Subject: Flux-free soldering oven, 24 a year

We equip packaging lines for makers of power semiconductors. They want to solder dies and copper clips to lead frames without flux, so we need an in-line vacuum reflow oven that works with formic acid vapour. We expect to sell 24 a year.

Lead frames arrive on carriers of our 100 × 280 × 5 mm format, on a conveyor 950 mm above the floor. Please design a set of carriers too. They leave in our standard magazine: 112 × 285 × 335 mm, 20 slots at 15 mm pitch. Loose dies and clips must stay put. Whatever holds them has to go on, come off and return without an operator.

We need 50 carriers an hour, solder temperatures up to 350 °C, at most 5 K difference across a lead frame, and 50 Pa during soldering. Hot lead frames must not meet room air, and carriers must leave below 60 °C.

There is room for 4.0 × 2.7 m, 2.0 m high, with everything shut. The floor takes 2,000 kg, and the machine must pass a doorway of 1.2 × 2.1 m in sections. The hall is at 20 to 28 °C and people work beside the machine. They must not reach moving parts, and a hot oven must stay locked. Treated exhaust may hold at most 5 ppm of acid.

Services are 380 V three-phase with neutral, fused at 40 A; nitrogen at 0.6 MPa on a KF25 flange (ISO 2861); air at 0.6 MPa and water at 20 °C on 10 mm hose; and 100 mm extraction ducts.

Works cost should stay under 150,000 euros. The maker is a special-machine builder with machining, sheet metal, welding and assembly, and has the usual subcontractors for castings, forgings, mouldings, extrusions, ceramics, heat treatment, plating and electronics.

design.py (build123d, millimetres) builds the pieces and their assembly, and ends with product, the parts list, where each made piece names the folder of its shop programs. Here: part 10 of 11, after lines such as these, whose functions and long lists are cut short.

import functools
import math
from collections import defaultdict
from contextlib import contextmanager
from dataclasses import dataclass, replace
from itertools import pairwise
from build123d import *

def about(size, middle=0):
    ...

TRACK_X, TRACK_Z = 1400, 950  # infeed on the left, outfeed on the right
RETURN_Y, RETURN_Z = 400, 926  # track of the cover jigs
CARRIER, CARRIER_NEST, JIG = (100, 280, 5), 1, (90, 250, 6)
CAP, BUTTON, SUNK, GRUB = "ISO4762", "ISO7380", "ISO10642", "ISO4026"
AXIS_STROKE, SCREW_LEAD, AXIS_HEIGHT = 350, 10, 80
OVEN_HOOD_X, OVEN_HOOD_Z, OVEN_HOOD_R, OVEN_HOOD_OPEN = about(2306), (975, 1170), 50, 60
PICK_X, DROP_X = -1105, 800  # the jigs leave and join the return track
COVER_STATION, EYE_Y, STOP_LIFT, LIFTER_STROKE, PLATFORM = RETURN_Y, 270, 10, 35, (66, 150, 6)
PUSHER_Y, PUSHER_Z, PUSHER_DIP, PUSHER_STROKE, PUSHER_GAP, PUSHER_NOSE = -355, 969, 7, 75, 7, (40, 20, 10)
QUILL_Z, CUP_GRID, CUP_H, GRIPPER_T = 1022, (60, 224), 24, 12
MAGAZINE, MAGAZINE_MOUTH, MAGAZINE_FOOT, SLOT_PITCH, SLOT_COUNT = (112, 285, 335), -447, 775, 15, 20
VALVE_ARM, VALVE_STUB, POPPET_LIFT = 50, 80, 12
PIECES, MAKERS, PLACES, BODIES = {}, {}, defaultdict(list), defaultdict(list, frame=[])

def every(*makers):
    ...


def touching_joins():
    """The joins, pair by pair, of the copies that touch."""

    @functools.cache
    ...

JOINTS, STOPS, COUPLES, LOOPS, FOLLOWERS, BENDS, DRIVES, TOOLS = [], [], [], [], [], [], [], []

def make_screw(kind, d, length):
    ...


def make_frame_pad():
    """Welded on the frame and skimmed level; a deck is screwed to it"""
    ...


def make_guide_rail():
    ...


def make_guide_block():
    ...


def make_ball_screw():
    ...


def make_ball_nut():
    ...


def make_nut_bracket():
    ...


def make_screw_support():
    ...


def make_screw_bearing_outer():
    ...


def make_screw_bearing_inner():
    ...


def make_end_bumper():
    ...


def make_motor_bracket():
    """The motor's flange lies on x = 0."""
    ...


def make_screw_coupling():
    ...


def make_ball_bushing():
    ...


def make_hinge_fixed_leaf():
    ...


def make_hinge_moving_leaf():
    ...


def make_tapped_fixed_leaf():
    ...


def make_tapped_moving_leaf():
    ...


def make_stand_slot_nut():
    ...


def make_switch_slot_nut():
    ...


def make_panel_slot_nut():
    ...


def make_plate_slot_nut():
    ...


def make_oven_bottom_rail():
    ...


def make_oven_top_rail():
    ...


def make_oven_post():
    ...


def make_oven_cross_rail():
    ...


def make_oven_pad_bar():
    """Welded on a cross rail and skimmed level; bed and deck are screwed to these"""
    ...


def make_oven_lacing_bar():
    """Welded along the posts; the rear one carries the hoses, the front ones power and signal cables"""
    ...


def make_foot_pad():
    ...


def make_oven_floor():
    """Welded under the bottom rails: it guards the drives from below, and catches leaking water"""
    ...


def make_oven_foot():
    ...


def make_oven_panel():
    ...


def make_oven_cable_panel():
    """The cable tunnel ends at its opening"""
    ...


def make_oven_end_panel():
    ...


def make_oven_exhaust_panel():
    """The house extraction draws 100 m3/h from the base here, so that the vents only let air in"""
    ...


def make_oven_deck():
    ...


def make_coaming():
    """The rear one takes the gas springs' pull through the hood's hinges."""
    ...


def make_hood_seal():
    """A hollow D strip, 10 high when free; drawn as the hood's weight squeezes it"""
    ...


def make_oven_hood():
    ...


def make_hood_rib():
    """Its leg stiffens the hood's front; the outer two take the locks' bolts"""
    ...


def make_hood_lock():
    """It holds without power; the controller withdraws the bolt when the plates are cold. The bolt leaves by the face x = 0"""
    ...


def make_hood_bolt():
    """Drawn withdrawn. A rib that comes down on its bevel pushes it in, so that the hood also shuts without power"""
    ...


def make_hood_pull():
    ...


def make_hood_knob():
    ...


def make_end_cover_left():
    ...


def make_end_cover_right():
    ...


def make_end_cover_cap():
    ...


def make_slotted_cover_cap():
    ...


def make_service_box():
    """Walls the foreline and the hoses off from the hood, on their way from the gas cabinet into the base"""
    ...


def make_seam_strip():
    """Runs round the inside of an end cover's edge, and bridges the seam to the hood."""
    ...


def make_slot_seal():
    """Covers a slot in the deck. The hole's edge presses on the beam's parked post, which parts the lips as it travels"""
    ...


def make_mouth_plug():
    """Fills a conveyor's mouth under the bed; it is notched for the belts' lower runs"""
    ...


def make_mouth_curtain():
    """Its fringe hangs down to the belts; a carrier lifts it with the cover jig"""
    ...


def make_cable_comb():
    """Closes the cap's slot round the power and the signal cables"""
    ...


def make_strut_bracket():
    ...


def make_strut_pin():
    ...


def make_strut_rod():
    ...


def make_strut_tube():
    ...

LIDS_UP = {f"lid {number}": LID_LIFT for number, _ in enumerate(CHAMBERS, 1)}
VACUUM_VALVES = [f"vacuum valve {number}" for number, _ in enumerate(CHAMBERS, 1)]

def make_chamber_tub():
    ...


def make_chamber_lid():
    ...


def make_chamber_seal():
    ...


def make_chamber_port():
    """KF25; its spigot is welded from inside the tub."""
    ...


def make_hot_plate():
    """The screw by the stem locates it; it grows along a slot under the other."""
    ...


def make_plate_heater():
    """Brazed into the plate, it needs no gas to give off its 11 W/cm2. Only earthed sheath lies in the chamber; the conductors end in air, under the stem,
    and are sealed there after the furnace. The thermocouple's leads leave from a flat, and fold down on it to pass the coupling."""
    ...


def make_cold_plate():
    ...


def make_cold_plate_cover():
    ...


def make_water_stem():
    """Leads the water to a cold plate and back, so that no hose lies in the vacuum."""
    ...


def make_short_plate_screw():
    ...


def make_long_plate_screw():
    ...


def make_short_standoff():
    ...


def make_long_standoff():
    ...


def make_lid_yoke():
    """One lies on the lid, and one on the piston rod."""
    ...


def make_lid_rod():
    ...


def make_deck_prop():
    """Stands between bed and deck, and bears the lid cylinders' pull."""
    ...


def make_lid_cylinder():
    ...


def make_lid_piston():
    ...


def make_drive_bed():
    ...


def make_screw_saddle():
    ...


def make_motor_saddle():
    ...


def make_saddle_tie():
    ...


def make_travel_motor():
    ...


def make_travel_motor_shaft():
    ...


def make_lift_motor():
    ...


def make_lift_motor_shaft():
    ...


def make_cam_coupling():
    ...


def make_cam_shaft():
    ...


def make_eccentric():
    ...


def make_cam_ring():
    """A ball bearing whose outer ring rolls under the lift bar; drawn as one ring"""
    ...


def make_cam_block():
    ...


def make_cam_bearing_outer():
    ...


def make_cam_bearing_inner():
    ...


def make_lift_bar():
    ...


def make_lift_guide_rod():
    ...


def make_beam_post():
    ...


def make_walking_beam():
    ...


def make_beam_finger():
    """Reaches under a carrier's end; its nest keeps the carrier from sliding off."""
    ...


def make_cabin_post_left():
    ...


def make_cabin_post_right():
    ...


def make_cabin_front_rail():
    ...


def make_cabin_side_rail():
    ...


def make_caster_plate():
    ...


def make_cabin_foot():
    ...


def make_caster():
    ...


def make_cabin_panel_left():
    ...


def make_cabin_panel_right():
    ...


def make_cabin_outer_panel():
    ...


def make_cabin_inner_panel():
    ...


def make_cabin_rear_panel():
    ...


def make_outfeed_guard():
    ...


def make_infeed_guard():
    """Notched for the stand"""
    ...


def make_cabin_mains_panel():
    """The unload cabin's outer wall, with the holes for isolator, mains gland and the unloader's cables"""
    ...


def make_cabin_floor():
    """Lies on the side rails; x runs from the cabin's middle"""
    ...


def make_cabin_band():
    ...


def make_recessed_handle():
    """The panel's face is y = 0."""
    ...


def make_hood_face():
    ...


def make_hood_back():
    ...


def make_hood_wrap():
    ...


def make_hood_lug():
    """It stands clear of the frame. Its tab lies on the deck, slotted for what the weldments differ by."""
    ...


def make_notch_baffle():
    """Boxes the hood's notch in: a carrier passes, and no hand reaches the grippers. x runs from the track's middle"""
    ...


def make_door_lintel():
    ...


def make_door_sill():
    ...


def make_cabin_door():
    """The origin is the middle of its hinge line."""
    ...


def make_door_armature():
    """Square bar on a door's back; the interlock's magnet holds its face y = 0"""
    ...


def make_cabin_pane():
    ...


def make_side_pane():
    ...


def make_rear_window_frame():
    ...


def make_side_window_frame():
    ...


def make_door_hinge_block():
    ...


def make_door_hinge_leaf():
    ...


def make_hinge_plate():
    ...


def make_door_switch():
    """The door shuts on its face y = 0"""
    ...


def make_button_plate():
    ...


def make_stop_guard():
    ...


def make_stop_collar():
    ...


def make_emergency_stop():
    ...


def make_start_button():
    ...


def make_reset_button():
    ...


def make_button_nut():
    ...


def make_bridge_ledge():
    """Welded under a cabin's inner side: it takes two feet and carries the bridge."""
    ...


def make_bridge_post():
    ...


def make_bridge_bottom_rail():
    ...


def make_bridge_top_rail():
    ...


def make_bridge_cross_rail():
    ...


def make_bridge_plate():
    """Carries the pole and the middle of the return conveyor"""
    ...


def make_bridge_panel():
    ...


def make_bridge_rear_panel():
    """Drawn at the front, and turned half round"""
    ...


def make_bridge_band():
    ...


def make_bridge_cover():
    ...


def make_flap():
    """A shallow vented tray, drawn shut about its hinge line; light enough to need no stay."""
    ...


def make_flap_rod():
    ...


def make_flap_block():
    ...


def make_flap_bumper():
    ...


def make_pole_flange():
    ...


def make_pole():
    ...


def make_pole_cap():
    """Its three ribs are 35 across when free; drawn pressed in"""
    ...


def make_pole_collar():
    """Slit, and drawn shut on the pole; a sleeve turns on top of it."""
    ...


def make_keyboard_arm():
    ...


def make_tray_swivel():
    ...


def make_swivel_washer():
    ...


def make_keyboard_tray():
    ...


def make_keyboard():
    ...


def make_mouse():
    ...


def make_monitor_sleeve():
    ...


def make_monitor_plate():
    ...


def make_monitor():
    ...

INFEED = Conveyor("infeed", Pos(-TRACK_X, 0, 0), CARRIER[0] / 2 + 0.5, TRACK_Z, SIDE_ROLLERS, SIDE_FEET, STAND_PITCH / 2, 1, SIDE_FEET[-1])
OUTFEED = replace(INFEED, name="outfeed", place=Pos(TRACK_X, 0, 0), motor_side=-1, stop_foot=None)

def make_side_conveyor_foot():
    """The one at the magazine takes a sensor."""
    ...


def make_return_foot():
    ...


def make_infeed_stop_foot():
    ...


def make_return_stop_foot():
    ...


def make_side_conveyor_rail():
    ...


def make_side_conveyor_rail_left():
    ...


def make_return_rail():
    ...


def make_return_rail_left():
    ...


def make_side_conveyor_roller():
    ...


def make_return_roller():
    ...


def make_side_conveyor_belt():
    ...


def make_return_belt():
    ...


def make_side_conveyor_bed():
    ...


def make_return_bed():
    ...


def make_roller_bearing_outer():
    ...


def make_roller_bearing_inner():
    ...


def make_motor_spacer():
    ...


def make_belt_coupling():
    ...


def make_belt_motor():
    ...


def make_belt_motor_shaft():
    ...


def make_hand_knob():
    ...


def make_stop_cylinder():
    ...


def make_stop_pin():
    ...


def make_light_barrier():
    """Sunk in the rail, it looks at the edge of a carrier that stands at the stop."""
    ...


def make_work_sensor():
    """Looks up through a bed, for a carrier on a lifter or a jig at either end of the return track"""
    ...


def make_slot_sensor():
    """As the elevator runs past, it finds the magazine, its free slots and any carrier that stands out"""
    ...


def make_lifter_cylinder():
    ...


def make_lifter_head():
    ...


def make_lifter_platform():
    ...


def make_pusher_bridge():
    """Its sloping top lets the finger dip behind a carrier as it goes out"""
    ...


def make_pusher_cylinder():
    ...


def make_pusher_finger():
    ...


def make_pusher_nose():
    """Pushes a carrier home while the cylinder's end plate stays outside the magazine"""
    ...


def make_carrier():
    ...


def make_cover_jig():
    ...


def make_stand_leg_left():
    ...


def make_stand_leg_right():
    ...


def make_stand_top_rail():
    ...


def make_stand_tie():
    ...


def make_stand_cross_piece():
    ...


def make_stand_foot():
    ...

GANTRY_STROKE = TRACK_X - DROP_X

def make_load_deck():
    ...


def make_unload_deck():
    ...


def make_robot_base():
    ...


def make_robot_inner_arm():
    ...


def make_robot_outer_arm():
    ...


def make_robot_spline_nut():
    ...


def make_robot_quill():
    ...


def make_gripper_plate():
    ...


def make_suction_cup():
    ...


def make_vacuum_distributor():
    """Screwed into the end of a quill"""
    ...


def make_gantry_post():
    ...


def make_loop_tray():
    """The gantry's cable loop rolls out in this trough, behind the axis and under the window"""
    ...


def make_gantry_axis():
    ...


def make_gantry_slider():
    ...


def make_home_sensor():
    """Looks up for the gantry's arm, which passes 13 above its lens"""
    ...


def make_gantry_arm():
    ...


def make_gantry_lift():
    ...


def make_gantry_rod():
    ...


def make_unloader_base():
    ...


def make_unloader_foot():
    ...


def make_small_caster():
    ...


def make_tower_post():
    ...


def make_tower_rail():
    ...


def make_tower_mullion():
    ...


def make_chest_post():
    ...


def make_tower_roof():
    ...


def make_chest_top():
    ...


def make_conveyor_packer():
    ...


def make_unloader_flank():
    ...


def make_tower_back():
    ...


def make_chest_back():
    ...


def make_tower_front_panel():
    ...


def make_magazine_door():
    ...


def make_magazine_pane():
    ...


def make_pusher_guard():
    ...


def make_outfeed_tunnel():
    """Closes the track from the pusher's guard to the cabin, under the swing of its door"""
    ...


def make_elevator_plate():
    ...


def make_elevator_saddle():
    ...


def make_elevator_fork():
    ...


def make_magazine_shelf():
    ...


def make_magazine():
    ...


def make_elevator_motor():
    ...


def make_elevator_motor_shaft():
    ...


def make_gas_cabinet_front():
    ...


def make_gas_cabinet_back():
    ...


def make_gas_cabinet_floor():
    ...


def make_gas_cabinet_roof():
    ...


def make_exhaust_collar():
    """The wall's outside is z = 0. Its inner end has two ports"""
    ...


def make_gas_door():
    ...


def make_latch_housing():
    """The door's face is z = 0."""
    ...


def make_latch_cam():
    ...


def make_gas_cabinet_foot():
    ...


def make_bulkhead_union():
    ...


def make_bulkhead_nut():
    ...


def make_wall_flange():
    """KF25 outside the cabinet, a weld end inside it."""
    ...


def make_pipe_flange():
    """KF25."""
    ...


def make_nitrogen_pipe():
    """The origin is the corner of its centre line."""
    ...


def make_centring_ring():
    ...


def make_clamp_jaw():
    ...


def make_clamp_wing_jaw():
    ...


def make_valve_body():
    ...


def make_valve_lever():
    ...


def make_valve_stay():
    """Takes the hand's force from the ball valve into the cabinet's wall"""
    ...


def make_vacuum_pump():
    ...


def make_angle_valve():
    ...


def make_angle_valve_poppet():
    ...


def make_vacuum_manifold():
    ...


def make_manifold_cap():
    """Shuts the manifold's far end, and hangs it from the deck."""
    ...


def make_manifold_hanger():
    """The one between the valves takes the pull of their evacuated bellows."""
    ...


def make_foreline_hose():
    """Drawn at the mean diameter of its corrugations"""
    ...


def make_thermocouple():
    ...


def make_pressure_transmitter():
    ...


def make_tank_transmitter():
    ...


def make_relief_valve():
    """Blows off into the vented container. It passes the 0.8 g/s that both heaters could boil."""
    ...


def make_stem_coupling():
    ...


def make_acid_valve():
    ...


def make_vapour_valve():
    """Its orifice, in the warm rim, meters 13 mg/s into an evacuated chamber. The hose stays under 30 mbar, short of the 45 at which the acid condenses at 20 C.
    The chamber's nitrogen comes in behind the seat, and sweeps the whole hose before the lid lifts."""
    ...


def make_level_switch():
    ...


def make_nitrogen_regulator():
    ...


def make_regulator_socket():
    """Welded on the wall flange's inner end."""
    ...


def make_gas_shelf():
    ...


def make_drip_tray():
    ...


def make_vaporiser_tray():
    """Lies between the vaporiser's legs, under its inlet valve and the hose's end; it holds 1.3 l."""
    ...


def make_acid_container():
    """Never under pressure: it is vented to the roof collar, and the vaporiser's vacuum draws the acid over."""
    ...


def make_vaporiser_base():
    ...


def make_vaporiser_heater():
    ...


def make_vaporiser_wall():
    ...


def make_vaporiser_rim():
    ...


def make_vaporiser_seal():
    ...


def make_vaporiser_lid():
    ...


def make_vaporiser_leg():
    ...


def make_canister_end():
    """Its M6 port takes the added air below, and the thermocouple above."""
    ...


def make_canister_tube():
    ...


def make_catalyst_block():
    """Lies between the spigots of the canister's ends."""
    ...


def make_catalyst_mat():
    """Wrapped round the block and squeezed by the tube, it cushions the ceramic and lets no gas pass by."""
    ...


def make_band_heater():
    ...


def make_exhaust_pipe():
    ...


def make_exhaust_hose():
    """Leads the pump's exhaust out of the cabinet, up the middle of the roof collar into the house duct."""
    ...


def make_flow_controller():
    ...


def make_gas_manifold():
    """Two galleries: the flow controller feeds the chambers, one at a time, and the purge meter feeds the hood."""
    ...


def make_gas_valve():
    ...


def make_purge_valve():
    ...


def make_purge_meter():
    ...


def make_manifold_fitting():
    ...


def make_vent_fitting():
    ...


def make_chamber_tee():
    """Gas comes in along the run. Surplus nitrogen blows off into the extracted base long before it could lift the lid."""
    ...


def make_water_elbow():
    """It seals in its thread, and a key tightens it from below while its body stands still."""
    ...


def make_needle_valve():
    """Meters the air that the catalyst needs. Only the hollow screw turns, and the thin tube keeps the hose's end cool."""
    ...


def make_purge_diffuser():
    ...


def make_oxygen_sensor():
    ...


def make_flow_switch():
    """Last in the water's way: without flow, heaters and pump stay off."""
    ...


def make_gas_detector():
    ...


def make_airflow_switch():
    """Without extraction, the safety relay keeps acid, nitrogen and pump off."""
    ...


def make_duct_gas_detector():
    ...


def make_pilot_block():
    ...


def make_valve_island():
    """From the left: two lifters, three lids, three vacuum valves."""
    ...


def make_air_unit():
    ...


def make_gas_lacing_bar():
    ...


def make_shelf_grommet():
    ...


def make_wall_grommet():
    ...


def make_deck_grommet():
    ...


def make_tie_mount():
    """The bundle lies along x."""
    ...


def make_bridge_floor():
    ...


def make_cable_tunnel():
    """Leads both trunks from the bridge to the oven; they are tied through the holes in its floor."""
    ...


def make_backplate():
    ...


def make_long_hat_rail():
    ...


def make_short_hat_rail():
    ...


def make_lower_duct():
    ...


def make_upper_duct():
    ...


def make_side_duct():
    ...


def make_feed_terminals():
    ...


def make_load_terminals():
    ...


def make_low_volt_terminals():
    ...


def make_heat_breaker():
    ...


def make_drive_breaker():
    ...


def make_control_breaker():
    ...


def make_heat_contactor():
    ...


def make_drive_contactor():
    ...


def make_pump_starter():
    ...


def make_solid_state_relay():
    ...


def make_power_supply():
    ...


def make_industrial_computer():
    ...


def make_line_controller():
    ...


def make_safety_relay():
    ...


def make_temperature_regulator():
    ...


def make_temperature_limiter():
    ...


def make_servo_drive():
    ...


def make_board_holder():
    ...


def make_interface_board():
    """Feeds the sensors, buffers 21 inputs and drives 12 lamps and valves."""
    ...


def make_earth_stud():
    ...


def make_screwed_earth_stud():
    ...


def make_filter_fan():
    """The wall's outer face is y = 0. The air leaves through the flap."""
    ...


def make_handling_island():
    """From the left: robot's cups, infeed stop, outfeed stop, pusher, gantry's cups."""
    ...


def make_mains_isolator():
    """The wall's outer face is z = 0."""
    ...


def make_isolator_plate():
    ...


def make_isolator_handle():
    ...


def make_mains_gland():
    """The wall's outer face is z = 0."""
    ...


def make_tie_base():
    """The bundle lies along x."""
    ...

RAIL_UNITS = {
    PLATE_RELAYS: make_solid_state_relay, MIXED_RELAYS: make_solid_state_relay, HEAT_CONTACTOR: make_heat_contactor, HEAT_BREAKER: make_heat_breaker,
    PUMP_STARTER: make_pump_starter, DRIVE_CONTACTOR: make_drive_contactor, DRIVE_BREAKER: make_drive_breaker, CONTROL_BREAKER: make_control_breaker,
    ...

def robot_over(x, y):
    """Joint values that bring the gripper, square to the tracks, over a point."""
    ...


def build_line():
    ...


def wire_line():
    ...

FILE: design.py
def work_cycle():
    """One beat of the line, with hood and door open as when it is set up. In each step the oven, the two cabins and the tracks move together."""
    on_jig, on_carrier = (z + JIG[2] + CUP_H - QUILL_Z for z in (RETURN_Z, TRACK_Z + CARRIER[2]))
    back, ahead = about(AXIS_STROKE)
    over_jig, over_carrier = robot_over(PICK_X, RETURN_Y), robot_over(-TRACK_X, COVER_STATION)

    def tracks(part, value):
        return {f"{track.name} {part}": value for track in (INFEED, OUTFEED)}

    def belts(turn):
        return {"infeed belts": turn, "outfeed belts": -turn, "return belts": -turn}

    def grippers(robot, gantry):
        return {"robot quill": robot, "gantry lift": gantry}

    steps = [
        (0.7, {"oven hood": OVEN_HOOD_OPEN, "load door": 90} | dict.fromkeys(VACUUM_VALVES, POPPET_LIFT) | tracks("stop", STOP_LIFT)),
        (0.7, dict.fromkeys(VACUUM_VALVES, 0) | over_jig | belts(540)),
        (0.6, LIDS_UP | grippers(on_jig, on_carrier) | tracks("lifter", LIFTER_STROKE)),
        (0.5, {"beam travel": back} | grippers(0, 0) | {"pusher": PUSHER_STROKE}),
        (0.7, {"beam cam": 180} | over_carrier | {"gantry travel": -GANTRY_STROKE, "pusher": 0}),
        (0.8, {"beam travel": ahead} | grippers(on_carrier, on_jig) | {"elevator": SLOT_PITCH}),
        (0.5, {"beam cam": 0} | grippers(0, 0) | tracks("stop", 0)),
        (0.6, {"beam travel": 0} | dict.fromkeys([*over_jig, "gantry travel"], 0) | tracks("lifter", 0)),
        (0.6, dict.fromkeys(LIDS_UP, 0) | belts(1080)),
        (0.6, {"oven hood": 0, "load door": 0}),
    ]
    return [{"move": move, "seconds": seconds} for seconds, move in steps]


build_line()
wire_line()

if __name__ == "__main__":
    assembly = Compound(children=[
        *[place * make_oven_bottom_rail() for place in PLACES["Oven bottom rail"]],  # Oven bottom rail
        *[place * make_oven_post() for place in PLACES["Oven post"]],  # Oven post
        *[place * make_oven_top_rail() for place in PLACES["Oven top rail"]],  # Oven top rail
        *[place * make_foot_pad() for place in PLACES["Foot pad"]],  # Foot pad
        *[place * make_oven_lacing_bar() for place in PLACES["Oven lacing bar"]],  # Oven lacing bar
        *[place * make_oven_cross_rail() for place in PLACES["Oven cross rail"]],  # Oven cross rail
        *[place * make_earth_stud() for place in PLACES["Earth stud"]],  # Earth stud
        *[place * make_oven_pad_bar() for place in PLACES["Oven pad bar"]],  # Oven pad bar
        *[place * make_oven_floor() for place in PLACES["Oven floor"]],  # Oven floor
        *[place * make_oven_foot() for place in PLACES["Oven foot"]],  # Oven foot
        *[place * make_drive_bed() for place in PLACES["Drive bed"]],  # Drive bed
        *[place * make_guide_rail() for place in PLACES["Guide rail"]],  # Guide rail
        *[place * make_screw(CAP, 5, 20) for place in PLACES["Cap screw M5x20"]],  # Cap screw M5x20
        *[place * make_guide_block() for place in PLACES["Guide block"]],  # Guide block
        *[place * make_lid_cylinder() for place in PLACES["Lid cylinder"]],  # Lid cylinder
        *[place * make_lid_piston() for place in PLACES["Lid piston"]],  # Lid piston
        *[place * make_screw(CAP, 8, 30) for place in PLACES["Cap screw M8x30"]],  # Cap screw M8x30
        *[place * make_screw_saddle() for place in PLACES["Screw saddle"]],  # Screw saddle
        *[place * make_saddle_tie() for place in PLACES["Saddle tie"]],  # Saddle tie
        *[place * make_motor_saddle() for place in PLACES["Motor saddle"]],  # Motor saddle
        *[place * make_screw(CAP, 8, 16) for place in PLACES["Cap screw M8x16"]],  # Cap screw M8x16
        *[place * make_nut_bracket() for place in PLACES["Nut bracket"]],  # Nut bracket
        *[place * make_ball_bushing() for place in PLACES["Ball bushing"]],  # Ball bushing
        *[place * make_screw(CAP, 6, 30) for place in PLACES["Cap screw M6x30"]],  # Cap screw M6x30
        *[place * make_screw(CAP, 5, 16) for place in PLACES["Cap screw M5x16"]],  # Cap screw M5x16
        *[place * make_cam_shaft() for place in PLACES["Cam shaft"]],  # Cam shaft
        *[place * make_eccentric() for place in PLACES["Eccentric"]],  # Eccentric
        *[place * make_screw(GRUB, 6, 16) for place in PLACES["Set screw M6x16"]],  # Set screw M6x16
        *[place * make_cam_ring() for place in PLACES["Cam ring"]],  # Cam ring
        *[place * make_cam_bearing_inner() for place in PLACES["Cam bearing inner"]],  # Cam bearing inner
        *[place * make_cam_bearing_outer() for place in PLACES["Cam bearing outer"]],  # Cam bearing outer
        *[place * make_cam_block() for place in PLACES["Cam block"]],  # Cam block
        *[place * make_cam_coupling() for place in PLACES["Cam coupling"]],  # Cam coupling
        *[place * make_motor_bracket() for place in PLACES["Motor bracket"]],  # Motor bracket
        *[place * make_screw(CAP, 8, 40) for place in PLACES["Cap screw M8x40"]],  # Cap screw M8x40
        *[place * make_screw(CAP, 6, 35) for place in PLACES["Cap screw M6x35"]],  # Cap screw M6x35
        *[place * make_lift_motor_shaft() for place in PLACES["Lift motor shaft"]],  # Lift motor shaft
        *[place * make_lift_motor() for place in PLACES["Lift motor"]],  # Lift motor
        *[place * make_tie_base() for place in PLACES["Tie base"]],  # Tie base
        *[place * make_screw(GRUB, 6, 10) for place in PLACES["Set screw M6x10"]],  # Set screw M6x10
        *[place * make_screw(CAP, 5, 25) for place in PLACES["Cap screw M5x25"]],  # Cap screw M5x25
        *[place * make_ball_screw() for place in PLACES["Ball screw"]],  # Ball screw
        *[place * make_ball_nut() for place in PLACES["Ball nut"]],  # Ball nut
        *[place * make_screw_support() for place in PLACES["Screw support"]],  # Screw support
        *[place * make_screw_bearing_outer() for place in PLACES["Screw bearing outer"]],  # Screw bearing outer
        *[place * make_screw_bearing_inner() for place in PLACES["Screw bearing inner"]],  # Screw bearing inner
        *[place * make_end_bumper() for place in PLACES["End bumper"]],  # End bumper
        *[place * make_screw_coupling() for place in PLACES["Screw coupling"]],  # Screw coupling
        *[place * make_travel_motor_shaft() for place in PLACES["Travel motor shaft"]],  # Travel motor shaft
        *[place * make_travel_motor() for place in PLACES["Travel motor"]],  # Travel motor
        *[place * make_screw(GRUB, 5, 8) for place in PLACES["Set screw M5x8"]],  # Set screw M5x8
        *[place * make_lift_guide_rod() for place in PLACES["Lift guide rod"]],  # Lift guide rod
        *[place * make_lift_bar() for place in PLACES["Lift bar"]],  # Lift bar
        *[place * make_screw(CAP, 10, 45) for place in PLACES["Cap screw M10x45"]],  # Cap screw M10x45
        *[place * make_valve_island() for place in PLACES["Valve island"]],  # Valve island
        *[place * make_screw(CAP, 5, 40) for place in PLACES["Cap screw M5x40"]],  # Cap screw M5x40
        *[place * make_screw(CAP, 10, 25) for place in PLACES["Cap screw M10x25"]],  # Cap screw M10x25
        *[place * make_beam_post() for place in PLACES["Beam post"]],  # Beam post
        *[place * make_lid_yoke() for place in PLACES["Lid yoke"]],  # Lid yoke
        *[place * make_lid_rod() for place in PLACES["Lid rod"]],  # Lid rod
        *[place * make_vacuum_manifold() for place in PLACES["Vacuum manifold"]],  # Vacuum manifold
        *[place * make_manifold_hanger() for place in PLACES["Manifold hanger"]],  # Manifold hanger
        *[place * make_manifold_cap() for place in PLACES["Manifold cap"]],  # Manifold cap
        *[place * make_pipe_flange() for place in PLACES["Pipe flange"]],  # Pipe flange
        *[place * make_angle_valve() for place in PLACES["Angle valve"]],  # Angle valve
        *[place * make_angle_valve_poppet() for place in PLACES["Angle valve poppet"]],  # Angle valve poppet
        *[place * make_centring_ring() for place in PLACES["Centring ring"]],  # Centring ring
        *[place * make_deck_prop() for place in PLACES["Deck prop"]],  # Deck prop
        *[place * make_oven_end_panel() for place in PLACES["Oven end panel"]],  # Oven end panel
        *[place * make_oven_exhaust_panel() for place in PLACES["Oven exhaust panel"]],  # Oven exhaust panel
        *[place * make_exhaust_collar() for place in PLACES["Exhaust collar"]],  # Exhaust collar
        *[place * make_airflow_switch() for place in PLACES["Airflow switch"]],  # Airflow switch
        *[place * make_duct_gas_detector() for place in PLACES["Duct gas detector"]],  # Duct gas detector
        *[place * make_screw(BUTTON, 5, 10) for place in PLACES["Button screw M5x10"]],  # Button screw M5x10
        *[place * make_oven_deck() for place in PLACES["Oven deck"]],  # Oven deck
        *[place * make_chamber_tub() for place in PLACES["Chamber tub"]],  # Chamber tub
        *[place * make_chamber_port() for place in PLACES["Chamber port"]],  # Chamber port
        *[place * make_stem_coupling() for place in PLACES["Stem coupling"]],  # Stem coupling
        *[place * make_pressure_transmitter() for place in PLACES["Pressure transmitter"]],  # Pressure transmitter
        *[place * make_chamber_seal() for place in PLACES["Chamber seal"]],  # Chamber seal
        *[place * make_chamber_tee() for place in PLACES["Chamber tee"]],  # Chamber tee
        *[place * make_long_standoff() for place in PLACES["Long standoff"]],  # Long standoff
        *[place * make_hot_plate() for place in PLACES["Hot plate"]],  # Hot plate
        *[place * make_plate_heater() for place in PLACES["Plate heater"]],  # Plate heater
        *[place * make_long_plate_screw() for place in PLACES["Long plate screw"]],  # Long plate screw
        *[place * make_short_standoff() for place in PLACES["Short standoff"]],  # Short standoff
        *[place * make_short_plate_screw() for place in PLACES["Short plate screw"]],  # Short plate screw
        *[place * make_cold_plate() for place in PLACES["Cold plate"]],  # Cold plate
        *[place * make_cold_plate_cover() for place in PLACES["Cold plate cover"]],  # Cold plate cover
        *[place * make_water_stem() for place in PLACES["Water stem"]],  # Water stem
        *[place * make_water_elbow() for place in PLACES["Water elbow"]],  # Water elbow
        *[place * make_lifter_cylinder() for place in PLACES["Lifter cylinder"]],  # Lifter cylinder
        *[place * make_lifter_head() for place in PLACES["Lifter head"]],  # Lifter head
        *[place * make_lifter_platform() for place in PLACES["Lifter platform"]],  # Lifter platform
        *[place * make_screw(SUNK, 4, 12) for place in PLACES["Countersunk screw M4x12"]],  # Countersunk screw M4x12
        *[place * make_purge_diffuser() for place in PLACES["Purge diffuser"]],  # Purge diffuser
        *[place * make_oxygen_sensor() for place in PLACES["Oxygen sensor"]],  # Oxygen sensor
        *[place * make_deck_grommet() for place in PLACES["Deck grommet"]],  # Deck grommet
        *[place * make_cable_comb() for place in PLACES["Cable comb"]],  # Cable comb
        *[place * make_mouth_plug() for place in PLACES["Mouth plug"]],  # Mouth plug
        *[place * make_hood_lock() for place in PLACES["Hood lock"]],  # Hood lock
        *[place * make_hood_bolt() for place in PLACES["Hood bolt"]],  # Hood bolt
        *[place * make_screw(CAP, 4, 30) for place in PLACES["Cap screw M4x30"]],  # Cap screw M4x30
        *[place * make_tie_mount() for place in PLACES["Tie mount"]],  # Tie mount
        *[place * make_slot_seal() for place in PLACES["Slot seal"]],  # Slot seal
        *[place * make_clamp_jaw() for place in PLACES["Clamp jaw"]],  # Clamp jaw
        *[place * make_clamp_wing_jaw() for place in PLACES["Clamp wing jaw"]],  # Clamp wing jaw
        *[place * make_oven_panel() for place in PLACES["Oven panel"]],  # Oven panel
        *[place * make_oven_cable_panel() for place in PLACES["Oven cable panel"]],  # Oven cable panel
        *[place * make_cabin_post_left() for place in PLACES["Cabin post left"]],  # Cabin post left
        *[place * make_cabin_front_rail() for place in PLACES["Cabin front rail"]],  # Cabin front rail
        *[place * make_cabin_post_right() for place in PLACES["Cabin post right"]],  # Cabin post right
        *[place * make_cabin_side_rail() for place in PLACES["Cabin side rail"]],  # Cabin side rail
        *[place * make_frame_pad() for place in PLACES["Frame pad"]],  # Frame pad
        *[place * make_caster_plate() for place in PLACES["Caster plate"]],  # Caster plate
        *[place * make_bridge_ledge() for place in PLACES["Bridge ledge"]],  # Bridge ledge
        *[place * make_cabin_floor() for place in PLACES["Cabin floor"]],  # Cabin floor
        *[place * make_cabin_outer_panel() for place in PLACES["Cabin outer panel"]],  # Cabin outer panel
        *[place * make_cabin_inner_panel() for place in PLACES["Cabin inner panel"]],  # Cabin inner panel
        *[place * make_infeed_guard() for place in PLACES["Infeed guard"]],  # Infeed guard
        *[place * make_cabin_rear_panel() for place in PLACES["Cabin rear panel"]],  # Cabin rear panel
        *[place * make_recessed_handle() for place in PLACES["Recessed handle"]],  # Recessed handle
        *[place * make_cabin_foot() for place in PLACES["Cabin foot"]],  # Cabin foot
        *[place * make_caster() for place in PLACES["Caster"]],  # Caster
        *[place * make_load_deck() for place in PLACES["Load deck"]],  # Load deck
        *[place * make_cabin_mains_panel() for place in PLACES["Cabin mains panel"]],  # Cabin mains panel
        *[place * make_outfeed_guard() for place in PLACES["Outfeed guard"]],  # Outfeed guard
        *[place * make_unload_deck() for place in PLACES["Unload deck"]],  # Unload deck
        *[place * make_bridge_bottom_rail() for place in PLACES["Bridge bottom rail"]],  # Bridge bottom rail
        *[place * make_bridge_post() for place in PLACES["Bridge post"]],  # Bridge post
        *[place * make_bridge_top_rail() for place in PLACES["Bridge top rail"]],  # Bridge top rail
        *[place * make_bridge_cross_rail() for place in PLACES["Bridge cross rail"]],  # Bridge cross rail
        *[place * make_bridge_floor() for place in PLACES["Bridge floor"]],  # Bridge floor
        *[place * make_bridge_rear_panel() for place in PLACES["Bridge rear panel"]],  # Bridge rear panel
        *[place * make_cable_tunnel() for place in PLACES["Cable tunnel"]],  # Cable tunnel
        *[place * make_filter_fan() for place in PLACES["Filter fan"]],  # Filter fan

        *[place * make_bridge_plate() for place in PLACES["Bridge plate"]],  # Bridge plate
        *[place * make_screw(CAP, 6, 20) for place in PLACES["Cap screw M6x20"]],  # Cap screw M6x20
        *[place * make_backplate() for place in PLACES["Backplate"]],  # Backplate
        *[place * make_long_hat_rail() for place in PLACES["Long hat rail"]],  # Long hat rail
        *[place * make_short_hat_rail() for place in PLACES["Short hat rail"]],  # Short hat rail
        *[place * make_screw(BUTTON, 4, 10) for place in PLACES["Button screw M4x10"]],  # Button screw M4x10
        *[place * make_lower_duct() for place in PLACES["Lower duct"]],  # Lower duct
        *[place * make_upper_duct() for place in PLACES["Upper duct"]],  # Upper duct
        *[place * make_side_duct() for place in PLACES["Side duct"]],  # Side duct
        *[place * make_solid_state_relay() for place in PLACES["Solid state relay"]],  # Solid state relay
        *[place * make_heat_contactor() for place in PLACES["Heat contactor"]],  # Heat contactor
        *[place * make_heat_breaker() for place in PLACES["Heat breaker"]],  # Heat breaker
        *[place * make_pump_starter() for place in PLACES["Pump starter"]],  # Pump starter
        *[place * make_drive_contactor() for place in PLACES["Drive contactor"]],  # Drive contactor
        *[place * make_drive_breaker() for place in PLACES["Drive breaker"]],  # Drive breaker
        *[place * make_control_breaker() for place in PLACES["Control breaker"]],  # Control breaker
        *[place * make_power_supply() for place in PLACES["Power supply"]],  # Power supply
        *[place * make_low_volt_terminals() for place in PLACES["Low volt terminals"]],  # Low volt terminals
        *[place * make_industrial_computer() for place in PLACES["Industrial computer"]],  # Industrial computer
        *[place * make_board_holder() for place in PLACES["Board holder"]],  # Board holder
        *[place * make_line_controller() for place in PLACES["Line controller"]],  # Line controller
        *[place * make_safety_relay() for place in PLACES["Safety relay"]],  # Safety relay
        *[place * make_temperature_regulator() for place in PLACES["Temperature regulator"]],  # Temperature regulator
        *[place * make_temperature_limiter() for place in PLACES["Temperature limiter"]],  # Temperature limiter
        *[place * make_load_terminals() for place in PLACES["Load terminals"]],  # Load terminals
        *[place * make_feed_terminals() for place in PLACES["Feed terminals"]],  # Feed terminals
        *[place * make_servo_drive() for place in PLACES["Servo drive"]],  # Servo drive
        *[place * make_interface_board() for place in PLACES["Interface board"]],  # Interface board
        *[place * make_screw(BUTTON, 6, 12) for place in PLACES["Button screw M6x12"]],  # Button screw M6x12
        *[place * make_handling_island() for place in PLACES["Handling island"]],  # Handling island
        *[place * make_mains_isolator() for place in PLACES["Mains isolator"]],  # Mains isolator
        *[place * make_isolator_plate() for place in PLACES["Isolator plate"]],  # Isolator plate
        *[place * make_isolator_handle() for place in PLACES["Isolator handle"]],  # Isolator handle
        *[place * make_wall_grommet() for place in PLACES["Wall grommet"]],  # Wall grommet
        *[place * make_mains_gland() for place in PLACES["Mains gland"]],  # Mains gland
        *[place * make_return_stop_foot() for place in PLACES["Return stop foot"]],  # Return stop foot
        *[place * make_return_foot() for place in PLACES["Return foot"]],  # Return foot
        *[place * make_screw(CAP, 6, 18) for place in PLACES["Cap screw M6x18"]],  # Cap screw M6x18
        *[place * make_return_bed() for place in PLACES["Return bed"]],  # Return bed
        *[place * make_work_sensor() for place in PLACES["Work sensor"]],  # Work sensor
        *[place * make_return_rail() for place in PLACES["Return rail"]],  # Return rail
        *[place * make_roller_bearing_outer() for place in PLACES["Roller bearing outer"]],  # Roller bearing outer
        *[place * make_roller_bearing_inner() for place in PLACES["Roller bearing inner"]],  # Roller bearing inner
        *[place * make_screw(BUTTON, 6, 20) for place in PLACES["Button screw M6x20"]],  # Button screw M6x20
        *[place * make_return_roller() for place in PLACES["Return roller"]],  # Return roller
        *[place * make_return_belt() for place in PLACES["Return belt"]],  # Return belt
        *[place * make_return_rail_left() for place in PLACES["Return rail left"]],  # Return rail left
        *[place * make_hand_knob() for place in PLACES["Hand knob"]],  # Hand knob
        *[place * make_screw(GRUB, 4, 5) for place in PLACES["Set screw M4x5"]],  # Set screw M4x5
        *[place * make_belt_coupling() for place in PLACES["Belt coupling"]],  # Belt coupling
        *[place * make_motor_spacer() for place in PLACES["Motor spacer"]],  # Motor spacer
        *[place * make_belt_motor_shaft() for place in PLACES["Belt motor shaft"]],  # Belt motor shaft
        *[place * make_belt_motor() for place in PLACES["Belt motor"]],  # Belt motor
        *[place * make_screw(CAP, 4, 55) for place in PLACES["Cap screw M4x55"]],  # Cap screw M4x55
        *[place * make_gantry_post() for place in PLACES["Gantry post"]],  # Gantry post
        *[place * make_cabin_panel_right() for place in PLACES["Cabin panel right"]],  # Cabin panel right
        *[place * make_cabin_band() for place in PLACES["Cabin band"]],  # Cabin band
        *[place * make_stand_tie() for place in PLACES["Stand tie"]],  # Stand tie
        *[place * make_stand_leg_left() for place in PLACES["Stand leg left"]],  # Stand leg left
        *[place * make_stand_leg_right() for place in PLACES["Stand leg right"]],  # Stand leg right
        *[place * make_stand_top_rail() for place in PLACES["Stand top rail"]],  # Stand top rail
        *[place * make_stand_cross_piece() for place in PLACES["Stand cross piece"]],  # Stand cross piece
        *[place * make_stand_foot() for place in PLACES["Stand foot"]],  # Stand foot
        *[place * make_stand_slot_nut() for place in PLACES["Stand slot nut"]],  # Stand slot nut
        *[place * make_unloader_base() for place in PLACES["Unloader base"]],  # Unloader base
        *[place * make_unloader_foot() for place in PLACES["Unloader foot"]],  # Unloader foot
        *[place * make_small_caster() for place in PLACES["Small caster"]],  # Small caster
        *[place * make_tower_rail() for place in PLACES["Tower rail"]],  # Tower rail
        *[place * make_tower_mullion() for place in PLACES["Tower mullion"]],  # Tower mullion
        *[place * make_switch_slot_nut() for place in PLACES["Switch slot nut"]],  # Switch slot nut
        *[place * make_panel_slot_nut() for place in PLACES["Panel slot nut"]],  # Panel slot nut
        *[place * make_plate_slot_nut() for place in PLACES["Plate slot nut"]],  # Plate slot nut
        *[place * make_tower_post() for place in PLACES["Tower post"]],  # Tower post
        *[place * make_tower_front_panel() for place in PLACES["Tower front panel"]],  # Tower front panel
        *[place * make_screw(BUTTON, 5, 12) for place in PLACES["Button screw M5x12"]],  # Button screw M5x12
        *[place * make_elevator_plate() for place in PLACES["Elevator plate"]],  # Elevator plate
        *[place * make_elevator_saddle() for place in PLACES["Elevator saddle"]],  # Elevator saddle
        *[place * make_elevator_fork() for place in PLACES["Elevator fork"]],  # Elevator fork
        *[place * make_magazine_shelf() for place in PLACES["Magazine shelf"]],  # Magazine shelf
        *[place * make_screw(SUNK, 5, 16) for place in PLACES["Countersunk screw M5x16"]],  # Countersunk screw M5x16
        *[place * make_elevator_motor_shaft() for place in PLACES["Elevator motor shaft"]],  # Elevator motor shaft
        *[place * make_elevator_motor() for place in PLACES["Elevator motor"]],  # Elevator motor
        *[place * make_screw(CAP, 8, 25) for place in PLACES["Cap screw M8x25"]],  # Cap screw M8x25
        *[place * make_screwed_earth_stud() for place in PLACES["Screwed earth stud"]],  # Screwed earth stud
        *[place * make_chest_post() for place in PLACES["Chest post"]],  # Chest post
        *[place * make_tower_roof() for place in PLACES["Tower roof"]],  # Tower roof
        *[place * make_chest_top() for place in PLACES["Chest top"]],  # Chest top
        *[place * make_conveyor_packer() for place in PLACES["Conveyor packer"]],  # Conveyor packer
        *[place * make_chest_back() for place in PLACES["Chest back"]],  # Chest back
        *[place * make_unloader_flank() for place in PLACES["Unloader flank"]],  # Unloader flank
        *[place * make_door_switch() for place in PLACES["Door switch"]],  # Door switch
        *[place * make_screw(SUNK, 8, 25) for place in PLACES["Countersunk screw M8x25"]],  # Countersunk screw M8x25
        *[place * make_screw(BUTTON, 8, 20) for place in PLACES["Button screw M8x20"]],  # Button screw M8x20
        *[place * make_magazine() for place in PLACES["Magazine"]],  # Magazine
        *[place * make_magazine_door() for place in PLACES["Magazine door"]],  # Magazine door
        *[place * make_magazine_pane() for place in PLACES["Magazine pane"]],  # Magazine pane
        *[place * make_door_armature() for place in PLACES["Door armature"]],  # Door armature
        *[place * make_hinge_fixed_leaf() for place in PLACES["Hinge fixed leaf"]],  # Hinge fixed leaf
        *[place * make_hinge_moving_leaf() for place in PLACES["Hinge moving leaf"]],  # Hinge moving leaf
        *[place * make_screw(BUTTON, 5, 6) for place in PLACES["Button screw M5x6"]],  # Button screw M5x6
        *[place * make_side_conveyor_foot() for place in PLACES["Side conveyor foot"]],  # Side conveyor foot
        *[place * make_infeed_stop_foot() for place in PLACES["Infeed stop foot"]],  # Infeed stop foot
        *[place * make_side_conveyor_bed() for place in PLACES["Side conveyor bed"]],  # Side conveyor bed
        *[place * make_stop_cylinder() for place in PLACES["Stop cylinder"]],  # Stop cylinder
        *[place * make_stop_pin() for place in PLACES["Stop pin"]],  # Stop pin
        *[place * make_side_conveyor_rail() for place in PLACES["Side conveyor rail"]],  # Side conveyor rail
        *[place * make_side_conveyor_roller() for place in PLACES["Side conveyor roller"]],  # Side conveyor roller
        *[place * make_side_conveyor_belt() for place in PLACES["Side conveyor belt"]],  # Side conveyor belt
        *[place * make_side_conveyor_rail_left() for place in PLACES["Side conveyor rail left"]],  # Side conveyor rail left
        *[place * make_light_barrier() for place in PLACES["Light barrier"]],  # Light barrier
        *[place * make_slot_sensor() for place in PLACES["Slot sensor"]],  # Slot sensor
        *[place * make_carrier() for place in PLACES["Carrier"]],  # Carrier
        *[place * make_cover_jig() for place in PLACES["Cover jig"]],  # Cover jig
        *[place * make_pusher_bridge() for place in PLACES["Pusher bridge"]],  # Pusher bridge
        *[place * make_screw(CAP, 4, 16) for place in PLACES["Cap screw M4x16"]],  # Cap screw M4x16
        *[place * make_pusher_cylinder() for place in PLACES["Pusher cylinder"]],  # Pusher cylinder
        *[place * make_pusher_finger() for place in PLACES["Pusher finger"]],  # Pusher finger
        *[place * make_pusher_nose() for place in PLACES["Pusher nose"]],  # Pusher nose
        *[place * make_screw(SUNK, 3, 16) for place in PLACES["Countersunk screw M3x16"]],  # Countersunk screw M3x16
        *[place * make_tower_back() for place in PLACES["Tower back"]],  # Tower back
        *[place * make_pusher_guard() for place in PLACES["Pusher guard"]],  # Pusher guard
        *[place * make_outfeed_tunnel() for place in PLACES["Outfeed tunnel"]],  # Outfeed tunnel
        *[place * make_robot_base() for place in PLACES["Robot base"]],  # Robot base
        *[place * make_robot_inner_arm() for place in PLACES["Robot inner arm"]],  # Robot inner arm
        *[place * make_robot_outer_arm() for place in PLACES["Robot outer arm"]],  # Robot outer arm
        *[place * make_robot_spline_nut() for place in PLACES["Robot spline nut"]],  # Robot spline nut
        *[place * make_robot_quill() for place in PLACES["Robot quill"]],  # Robot quill
        *[place * make_gripper_plate() for place in PLACES["Gripper plate"]],  # Gripper plate
        *[place * make_suction_cup() for place in PLACES["Suction cup"]],  # Suction cup
        *[place * make_vacuum_distributor() for place in PLACES["Vacuum distributor"]],  # Vacuum distributor
        *[place * make_loop_tray() for place in PLACES["Loop tray"]],  # Loop tray
        *[place * make_gantry_axis() for place in PLACES["Gantry axis"]],  # Gantry axis
        *[place * make_gantry_slider() for place in PLACES["Gantry slider"]],  # Gantry slider
        *[place * make_home_sensor() for place in PLACES["Home sensor"]],  # Home sensor
        *[place * make_screw(CAP, 4, 12) for place in PLACES["Cap screw M4x12"]],  # Cap screw M4x12
        *[place * make_gantry_arm() for place in PLACES["Gantry arm"]],  # Gantry arm
        *[place * make_gantry_lift() for place in PLACES["Gantry lift"]],  # Gantry lift
        *[place * make_gantry_rod() for place in PLACES["Gantry rod"]],  # Gantry rod
        *[place * make_walking_beam() for place in PLACES["Walking beam"]],  # Walking beam
        *[place * make_beam_finger() for place in PLACES["Beam finger"]],  # Beam finger
        *[place * make_chamber_lid() for place in PLACES["Chamber lid"]],  # Chamber lid
        *[place * make_gas_cabinet_floor() for place in PLACES["Gas cabinet floor"]],  # Gas cabinet floor
        *[place * make_gas_cabinet_front() for place in PLACES["Gas cabinet front"]],  # Gas cabinet front
        *[place * make_gas_cabinet_roof() for place in PLACES["Gas cabinet roof"]],  # Gas cabinet roof
        *[place * make_gas_shelf() for place in PLACES["Gas shelf"]],  # Gas shelf
        *[place * make_gas_lacing_bar() for place in PLACES["Gas lacing bar"]],  # Gas lacing bar
        *[place * make_gas_cabinet_back() for place in PLACES["Gas cabinet back"]],  # Gas cabinet back
        *[place * make_vent_fitting() for place in PLACES["Vent fitting"]],  # Vent fitting
        *[place * make_wall_flange() for place in PLACES["Wall flange"]],  # Wall flange
        *[place * make_regulator_socket() for place in PLACES["Regulator socket"]],  # Regulator socket
        *[place * make_nitrogen_regulator() for place in PLACES["Nitrogen regulator"]],  # Nitrogen regulator
        *[place * make_gas_cabinet_foot() for place in PLACES["Gas cabinet foot"]],  # Gas cabinet foot
        *[place * make_bulkhead_union() for place in PLACES["Bulkhead union"]],  # Bulkhead union
        *[place * make_bulkhead_nut() for place in PLACES["Bulkhead nut"]],  # Bulkhead nut
        *[place * make_vacuum_pump() for place in PLACES["Vacuum pump"]],  # Vacuum pump
        *[place * make_flow_switch() for place in PLACES["Flow switch"]],  # Flow switch
        *[place * make_nitrogen_pipe() for place in PLACES["Nitrogen pipe"]],  # Nitrogen pipe
        *[place * make_valve_body() for place in PLACES["Valve body"]],  # Valve body
        *[place * make_valve_lever() for place in PLACES["Valve lever"]],  # Valve lever
        *[place * make_valve_stay() for place in PLACES["Valve stay"]],  # Valve stay
        *[place * make_shelf_grommet() for place in PLACES["Shelf grommet"]],  # Shelf grommet
        *[place * make_air_unit() for place in PLACES["Air unit"]],  # Air unit
        *[place * make_screw(CAP, 4, 8) for place in PLACES["Cap screw M4x8"]],  # Cap screw M4x8
        *[place * make_vaporiser_tray() for place in PLACES["Vaporiser tray"]],  # Vaporiser tray
        *[place * make_vaporiser_base() for place in PLACES["Vaporiser base"]],  # Vaporiser base
        *[place * make_vaporiser_wall() for place in PLACES["Vaporiser wall"]],  # Vaporiser wall
        *[place * make_vaporiser_rim() for place in PLACES["Vaporiser rim"]],  # Vaporiser rim
        *[place * make_vaporiser_leg() for place in PLACES["Vaporiser leg"]],  # Vaporiser leg
        *[place * make_vaporiser_seal() for place in PLACES["Vaporiser seal"]],  # Vaporiser seal
        *[place * make_vaporiser_lid() for place in PLACES["Vaporiser lid"]],  # Vaporiser lid
        *[place * make_vaporiser_heater() for place in PLACES["Vaporiser heater"]],  # Vaporiser heater
        *[place * make_level_switch() for place in PLACES["Level switch"]],  # Level switch
        *[place * make_tank_transmitter() for place in PLACES["Tank transmitter"]],  # Tank transmitter
        *[place * make_relief_valve() for place in PLACES["Relief valve"]],  # Relief valve
        *[place * make_thermocouple() for place in PLACES["Thermocouple"]],  # Thermocouple
        *[place * make_acid_valve() for place in PLACES["Acid valve"]],  # Acid valve
        *[place * make_vapour_valve() for place in PLACES["Vapour valve"]],  # Vapour valve
        *[place * make_drip_tray() for place in PLACES["Drip tray"]],  # Drip tray
        *[place * make_acid_container() for place in PLACES["Acid container"]],  # Acid container
        *[place * make_gas_detector() for place in PLACES["Gas detector"]],  # Gas detector
        *[place * make_gas_manifold() for place in PLACES["Gas manifold"]],  # Gas manifold
        *[place * make_manifold_fitting() for place in PLACES["Manifold fitting"]],  # Manifold fitting
        *[place * make_purge_meter() for place in PLACES["Purge meter"]],  # Purge meter
        *[place * make_gas_valve() for place in PLACES["Gas valve"]],  # Gas valve
        *[place * make_purge_valve() for place in PLACES["Purge valve"]],  # Purge valve
        *[place * make_pilot_block() for place in PLACES["Pilot block"]],  # Pilot block
        *[place * make_flow_controller() for place in PLACES["Flow controller"]],  # Flow controller
        *[place * make_canister_end() for place in PLACES["Canister end"]],  # Canister end
        *[place * make_canister_tube() for place in PLACES["Canister tube"]],  # Canister tube
        *[place * make_catalyst_block() for place in PLACES["Catalyst block"]],  # Catalyst block
        *[place * make_catalyst_mat() for place in PLACES["Catalyst mat"]],  # Catalyst mat
        *[place * make_exhaust_pipe() for place in PLACES["Exhaust pipe"]],  # Exhaust pipe
        *[place * make_band_heater() for place in PLACES["Band heater"]],  # Band heater
        *[place * make_needle_valve() for place in PLACES["Needle valve"]],  # Needle valve
        *[place * make_exhaust_hose() for place in PLACES["Exhaust hose"]],  # Exhaust hose
        *[place * make_foreline_hose() for place in PLACES["Foreline hose"]],  # Foreline hose
        *[place * make_gas_door() for place in PLACES["Gas door"]],  # Gas door
        *[place * make_latch_housing() for place in PLACES["Latch housing"]],  # Latch housing
        *[place * make_button_nut() for place in PLACES["Button nut"]],  # Button nut
        *[place * make_latch_cam() for place in PLACES["Latch cam"]],  # Latch cam
        *[place * make_tapped_fixed_leaf() for place in PLACES["Tapped fixed leaf"]],  # Tapped fixed leaf
        *[place * make_tapped_moving_leaf() for place in PLACES["Tapped moving leaf"]],  # Tapped moving leaf
        *[place * make_coaming() for place in PLACES["Coaming"]],  # Coaming
        *[place * make_hood_seal() for place in PLACES["Hood seal"]],  # Hood seal
        *[place * make_strut_bracket() for place in PLACES["Strut bracket"]],  # Strut bracket
        *[place * make_strut_rod() for place in PLACES["Strut rod"]],  # Strut rod
        *[place * make_strut_tube() for place in PLACES["Strut tube"]],  # Strut tube
        *[place * make_strut_pin() for place in PLACES["Strut pin"]],  # Strut pin
        *[place * make_oven_hood() for place in PLACES["Oven hood"]],  # Oven hood
        *[place * make_hood_rib() for place in PLACES["Hood rib"]],  # Hood rib
        *[place * make_hood_pull() for place in PLACES["Hood pull"]],  # Hood pull
        *[place * make_hood_knob() for place in PLACES["Hood knob"]],  # Hood knob
        *[place * make_end_cover_left() for place in PLACES["End cover left"]],  # End cover left
        *[place * make_slotted_cover_cap() for place in PLACES["Slotted cover cap"]],  # Slotted cover cap
        *[place * make_service_box() for place in PLACES["Service box"]],  # Service box
        *[place * make_seam_strip() for place in PLACES["Seam strip"]],  # Seam strip
        *[place * make_mouth_curtain() for place in PLACES["Mouth curtain"]],  # Mouth curtain
        *[place * make_end_cover_right() for place in PLACES["End cover right"]],  # End cover right
        *[place * make_end_cover_cap() for place in PLACES["End cover cap"]],  # End cover cap
        *[place * make_pole_flange() for place in PLACES["Pole flange"]],  # Pole flange
        *[place * make_pole() for place in PLACES["Pole"]],  # Pole
        *[place * make_screw(CAP, 6, 16) for place in PLACES["Cap screw M6x16"]],  # Cap screw M6x16
        *[place * make_bridge_cover() for place in PLACES["Bridge cover"]],  # Bridge cover
        *[place * make_flap_bumper() for place in PLACES["Flap bumper"]],  # Flap bumper
        *[place * make_flap() for place in PLACES["Flap"]],  # Flap
        *[place * make_flap_rod() for place in PLACES["Flap rod"]],  # Flap rod
        *[place * make_flap_block() for place in PLACES["Flap block"]],  # Flap block
        *[place * make_pole_collar() for place in PLACES["Pole collar"]],  # Pole collar
        *[place * make_keyboard_arm() for place in PLACES["Keyboard arm"]],  # Keyboard arm
        *[place * make_tray_swivel() for place in PLACES["Tray swivel"]],  # Tray swivel
        *[place * make_swivel_washer() for place in PLACES["Swivel washer"]],  # Swivel washer
        *[place * make_keyboard_tray() for place in PLACES["Keyboard tray"]],  # Keyboard tray
        *[place * make_keyboard() for place in PLACES["Keyboard"]],  # Keyboard
        *[place * make_mouse() for place in PLACES["Mouse"]],  # Mouse
        *[place * make_monitor_sleeve() for place in PLACES["Monitor sleeve"]],  # Monitor sleeve
        *[place * make_monitor_plate() for place in PLACES["Monitor plate"]],  # Monitor plate
        *[place * make_monitor() for place in PLACES["Monitor"]],  # Monitor
        *[place * make_pole_cap() for place in PLACES["Pole cap"]],  # Pole cap
        *[place * make_bridge_panel() for place in PLACES["Bridge panel"]],  # Bridge panel
        *[place * make_bridge_band() for place in PLACES["Bridge band"]],  # Bridge band
        *[place * make_cabin_panel_left() for place in PLACES["Cabin panel left"]],  # Cabin panel left
        *[place * make_hood_face() for place in PLACES["Hood face"]],  # Hood face
        *[place * make_door_lintel() for place in PLACES["Door lintel"]],  # Door lintel
        *[place * make_door_sill() for place in PLACES["Door sill"]],  # Door sill
        *[place * make_notch_baffle() for place in PLACES["Notch baffle"]],  # Notch baffle
        *[place * make_hood_wrap() for place in PLACES["Hood wrap"]],  # Hood wrap
        *[place * make_hood_lug() for place in PLACES["Hood lug"]],  # Hood lug
        *[place * make_hood_back() for place in PLACES["Hood back"]],  # Hood back
        *[place * make_button_plate() for place in PLACES["Button plate"]],  # Button plate
        *[place * make_stop_guard() for place in PLACES["Stop guard"]],  # Stop guard
        *[place * make_stop_collar() for place in PLACES["Stop collar"]],  # Stop collar
        *[place * make_emergency_stop() for place in PLACES["Emergency stop"]],  # Emergency stop
        *[place * make_start_button() for place in PLACES["Start button"]],  # Start button
        *[place * make_reset_button() for place in PLACES["Reset button"]],  # Reset button
        *[place * make_door_hinge_block() for place in PLACES["Door hinge block"]],  # Door hinge block
        *[place * make_door_hinge_leaf() for place in PLACES["Door hinge leaf"]],  # Door hinge leaf
        *[place * make_rear_window_frame() for place in PLACES["Rear window frame"]],  # Rear window frame
        *[place * make_cabin_pane() for place in PLACES["Cabin pane"]],  # Cabin pane
        *[place * make_side_window_frame() for place in PLACES["Side window frame"]],  # Side window frame
        *[place * make_side_pane() for place in PLACES["Side pane"]],  # Side pane
        *[place * make_cabin_door() for place in PLACES["Cabin door"]],  # Cabin door
        *[place * make_hinge_plate() for place in PLACES["Hinge plate"]],  # Hinge plate
    ])

    evacuated = every(make_chamber_tub, make_chamber_lid, make_chamber_port, make_vacuum_manifold)

    product = {
        "name": "Formic acid vacuum reflow line",
        "yearly": 24,

        "pieces": {name: PIECES[name] for name in PLACES if PLACES[name]},
        "bodies": BODIES,
        "joins": touching_joins(),
        "joints": JOINTS,
        "stops": STOPS,
        "couples": COUPLES,
        "loops": LOOPS,
        "followers": FOLLOWERS,
        "bends": BENDS,
        "drives": DRIVES,
        "tools": TOOLS,
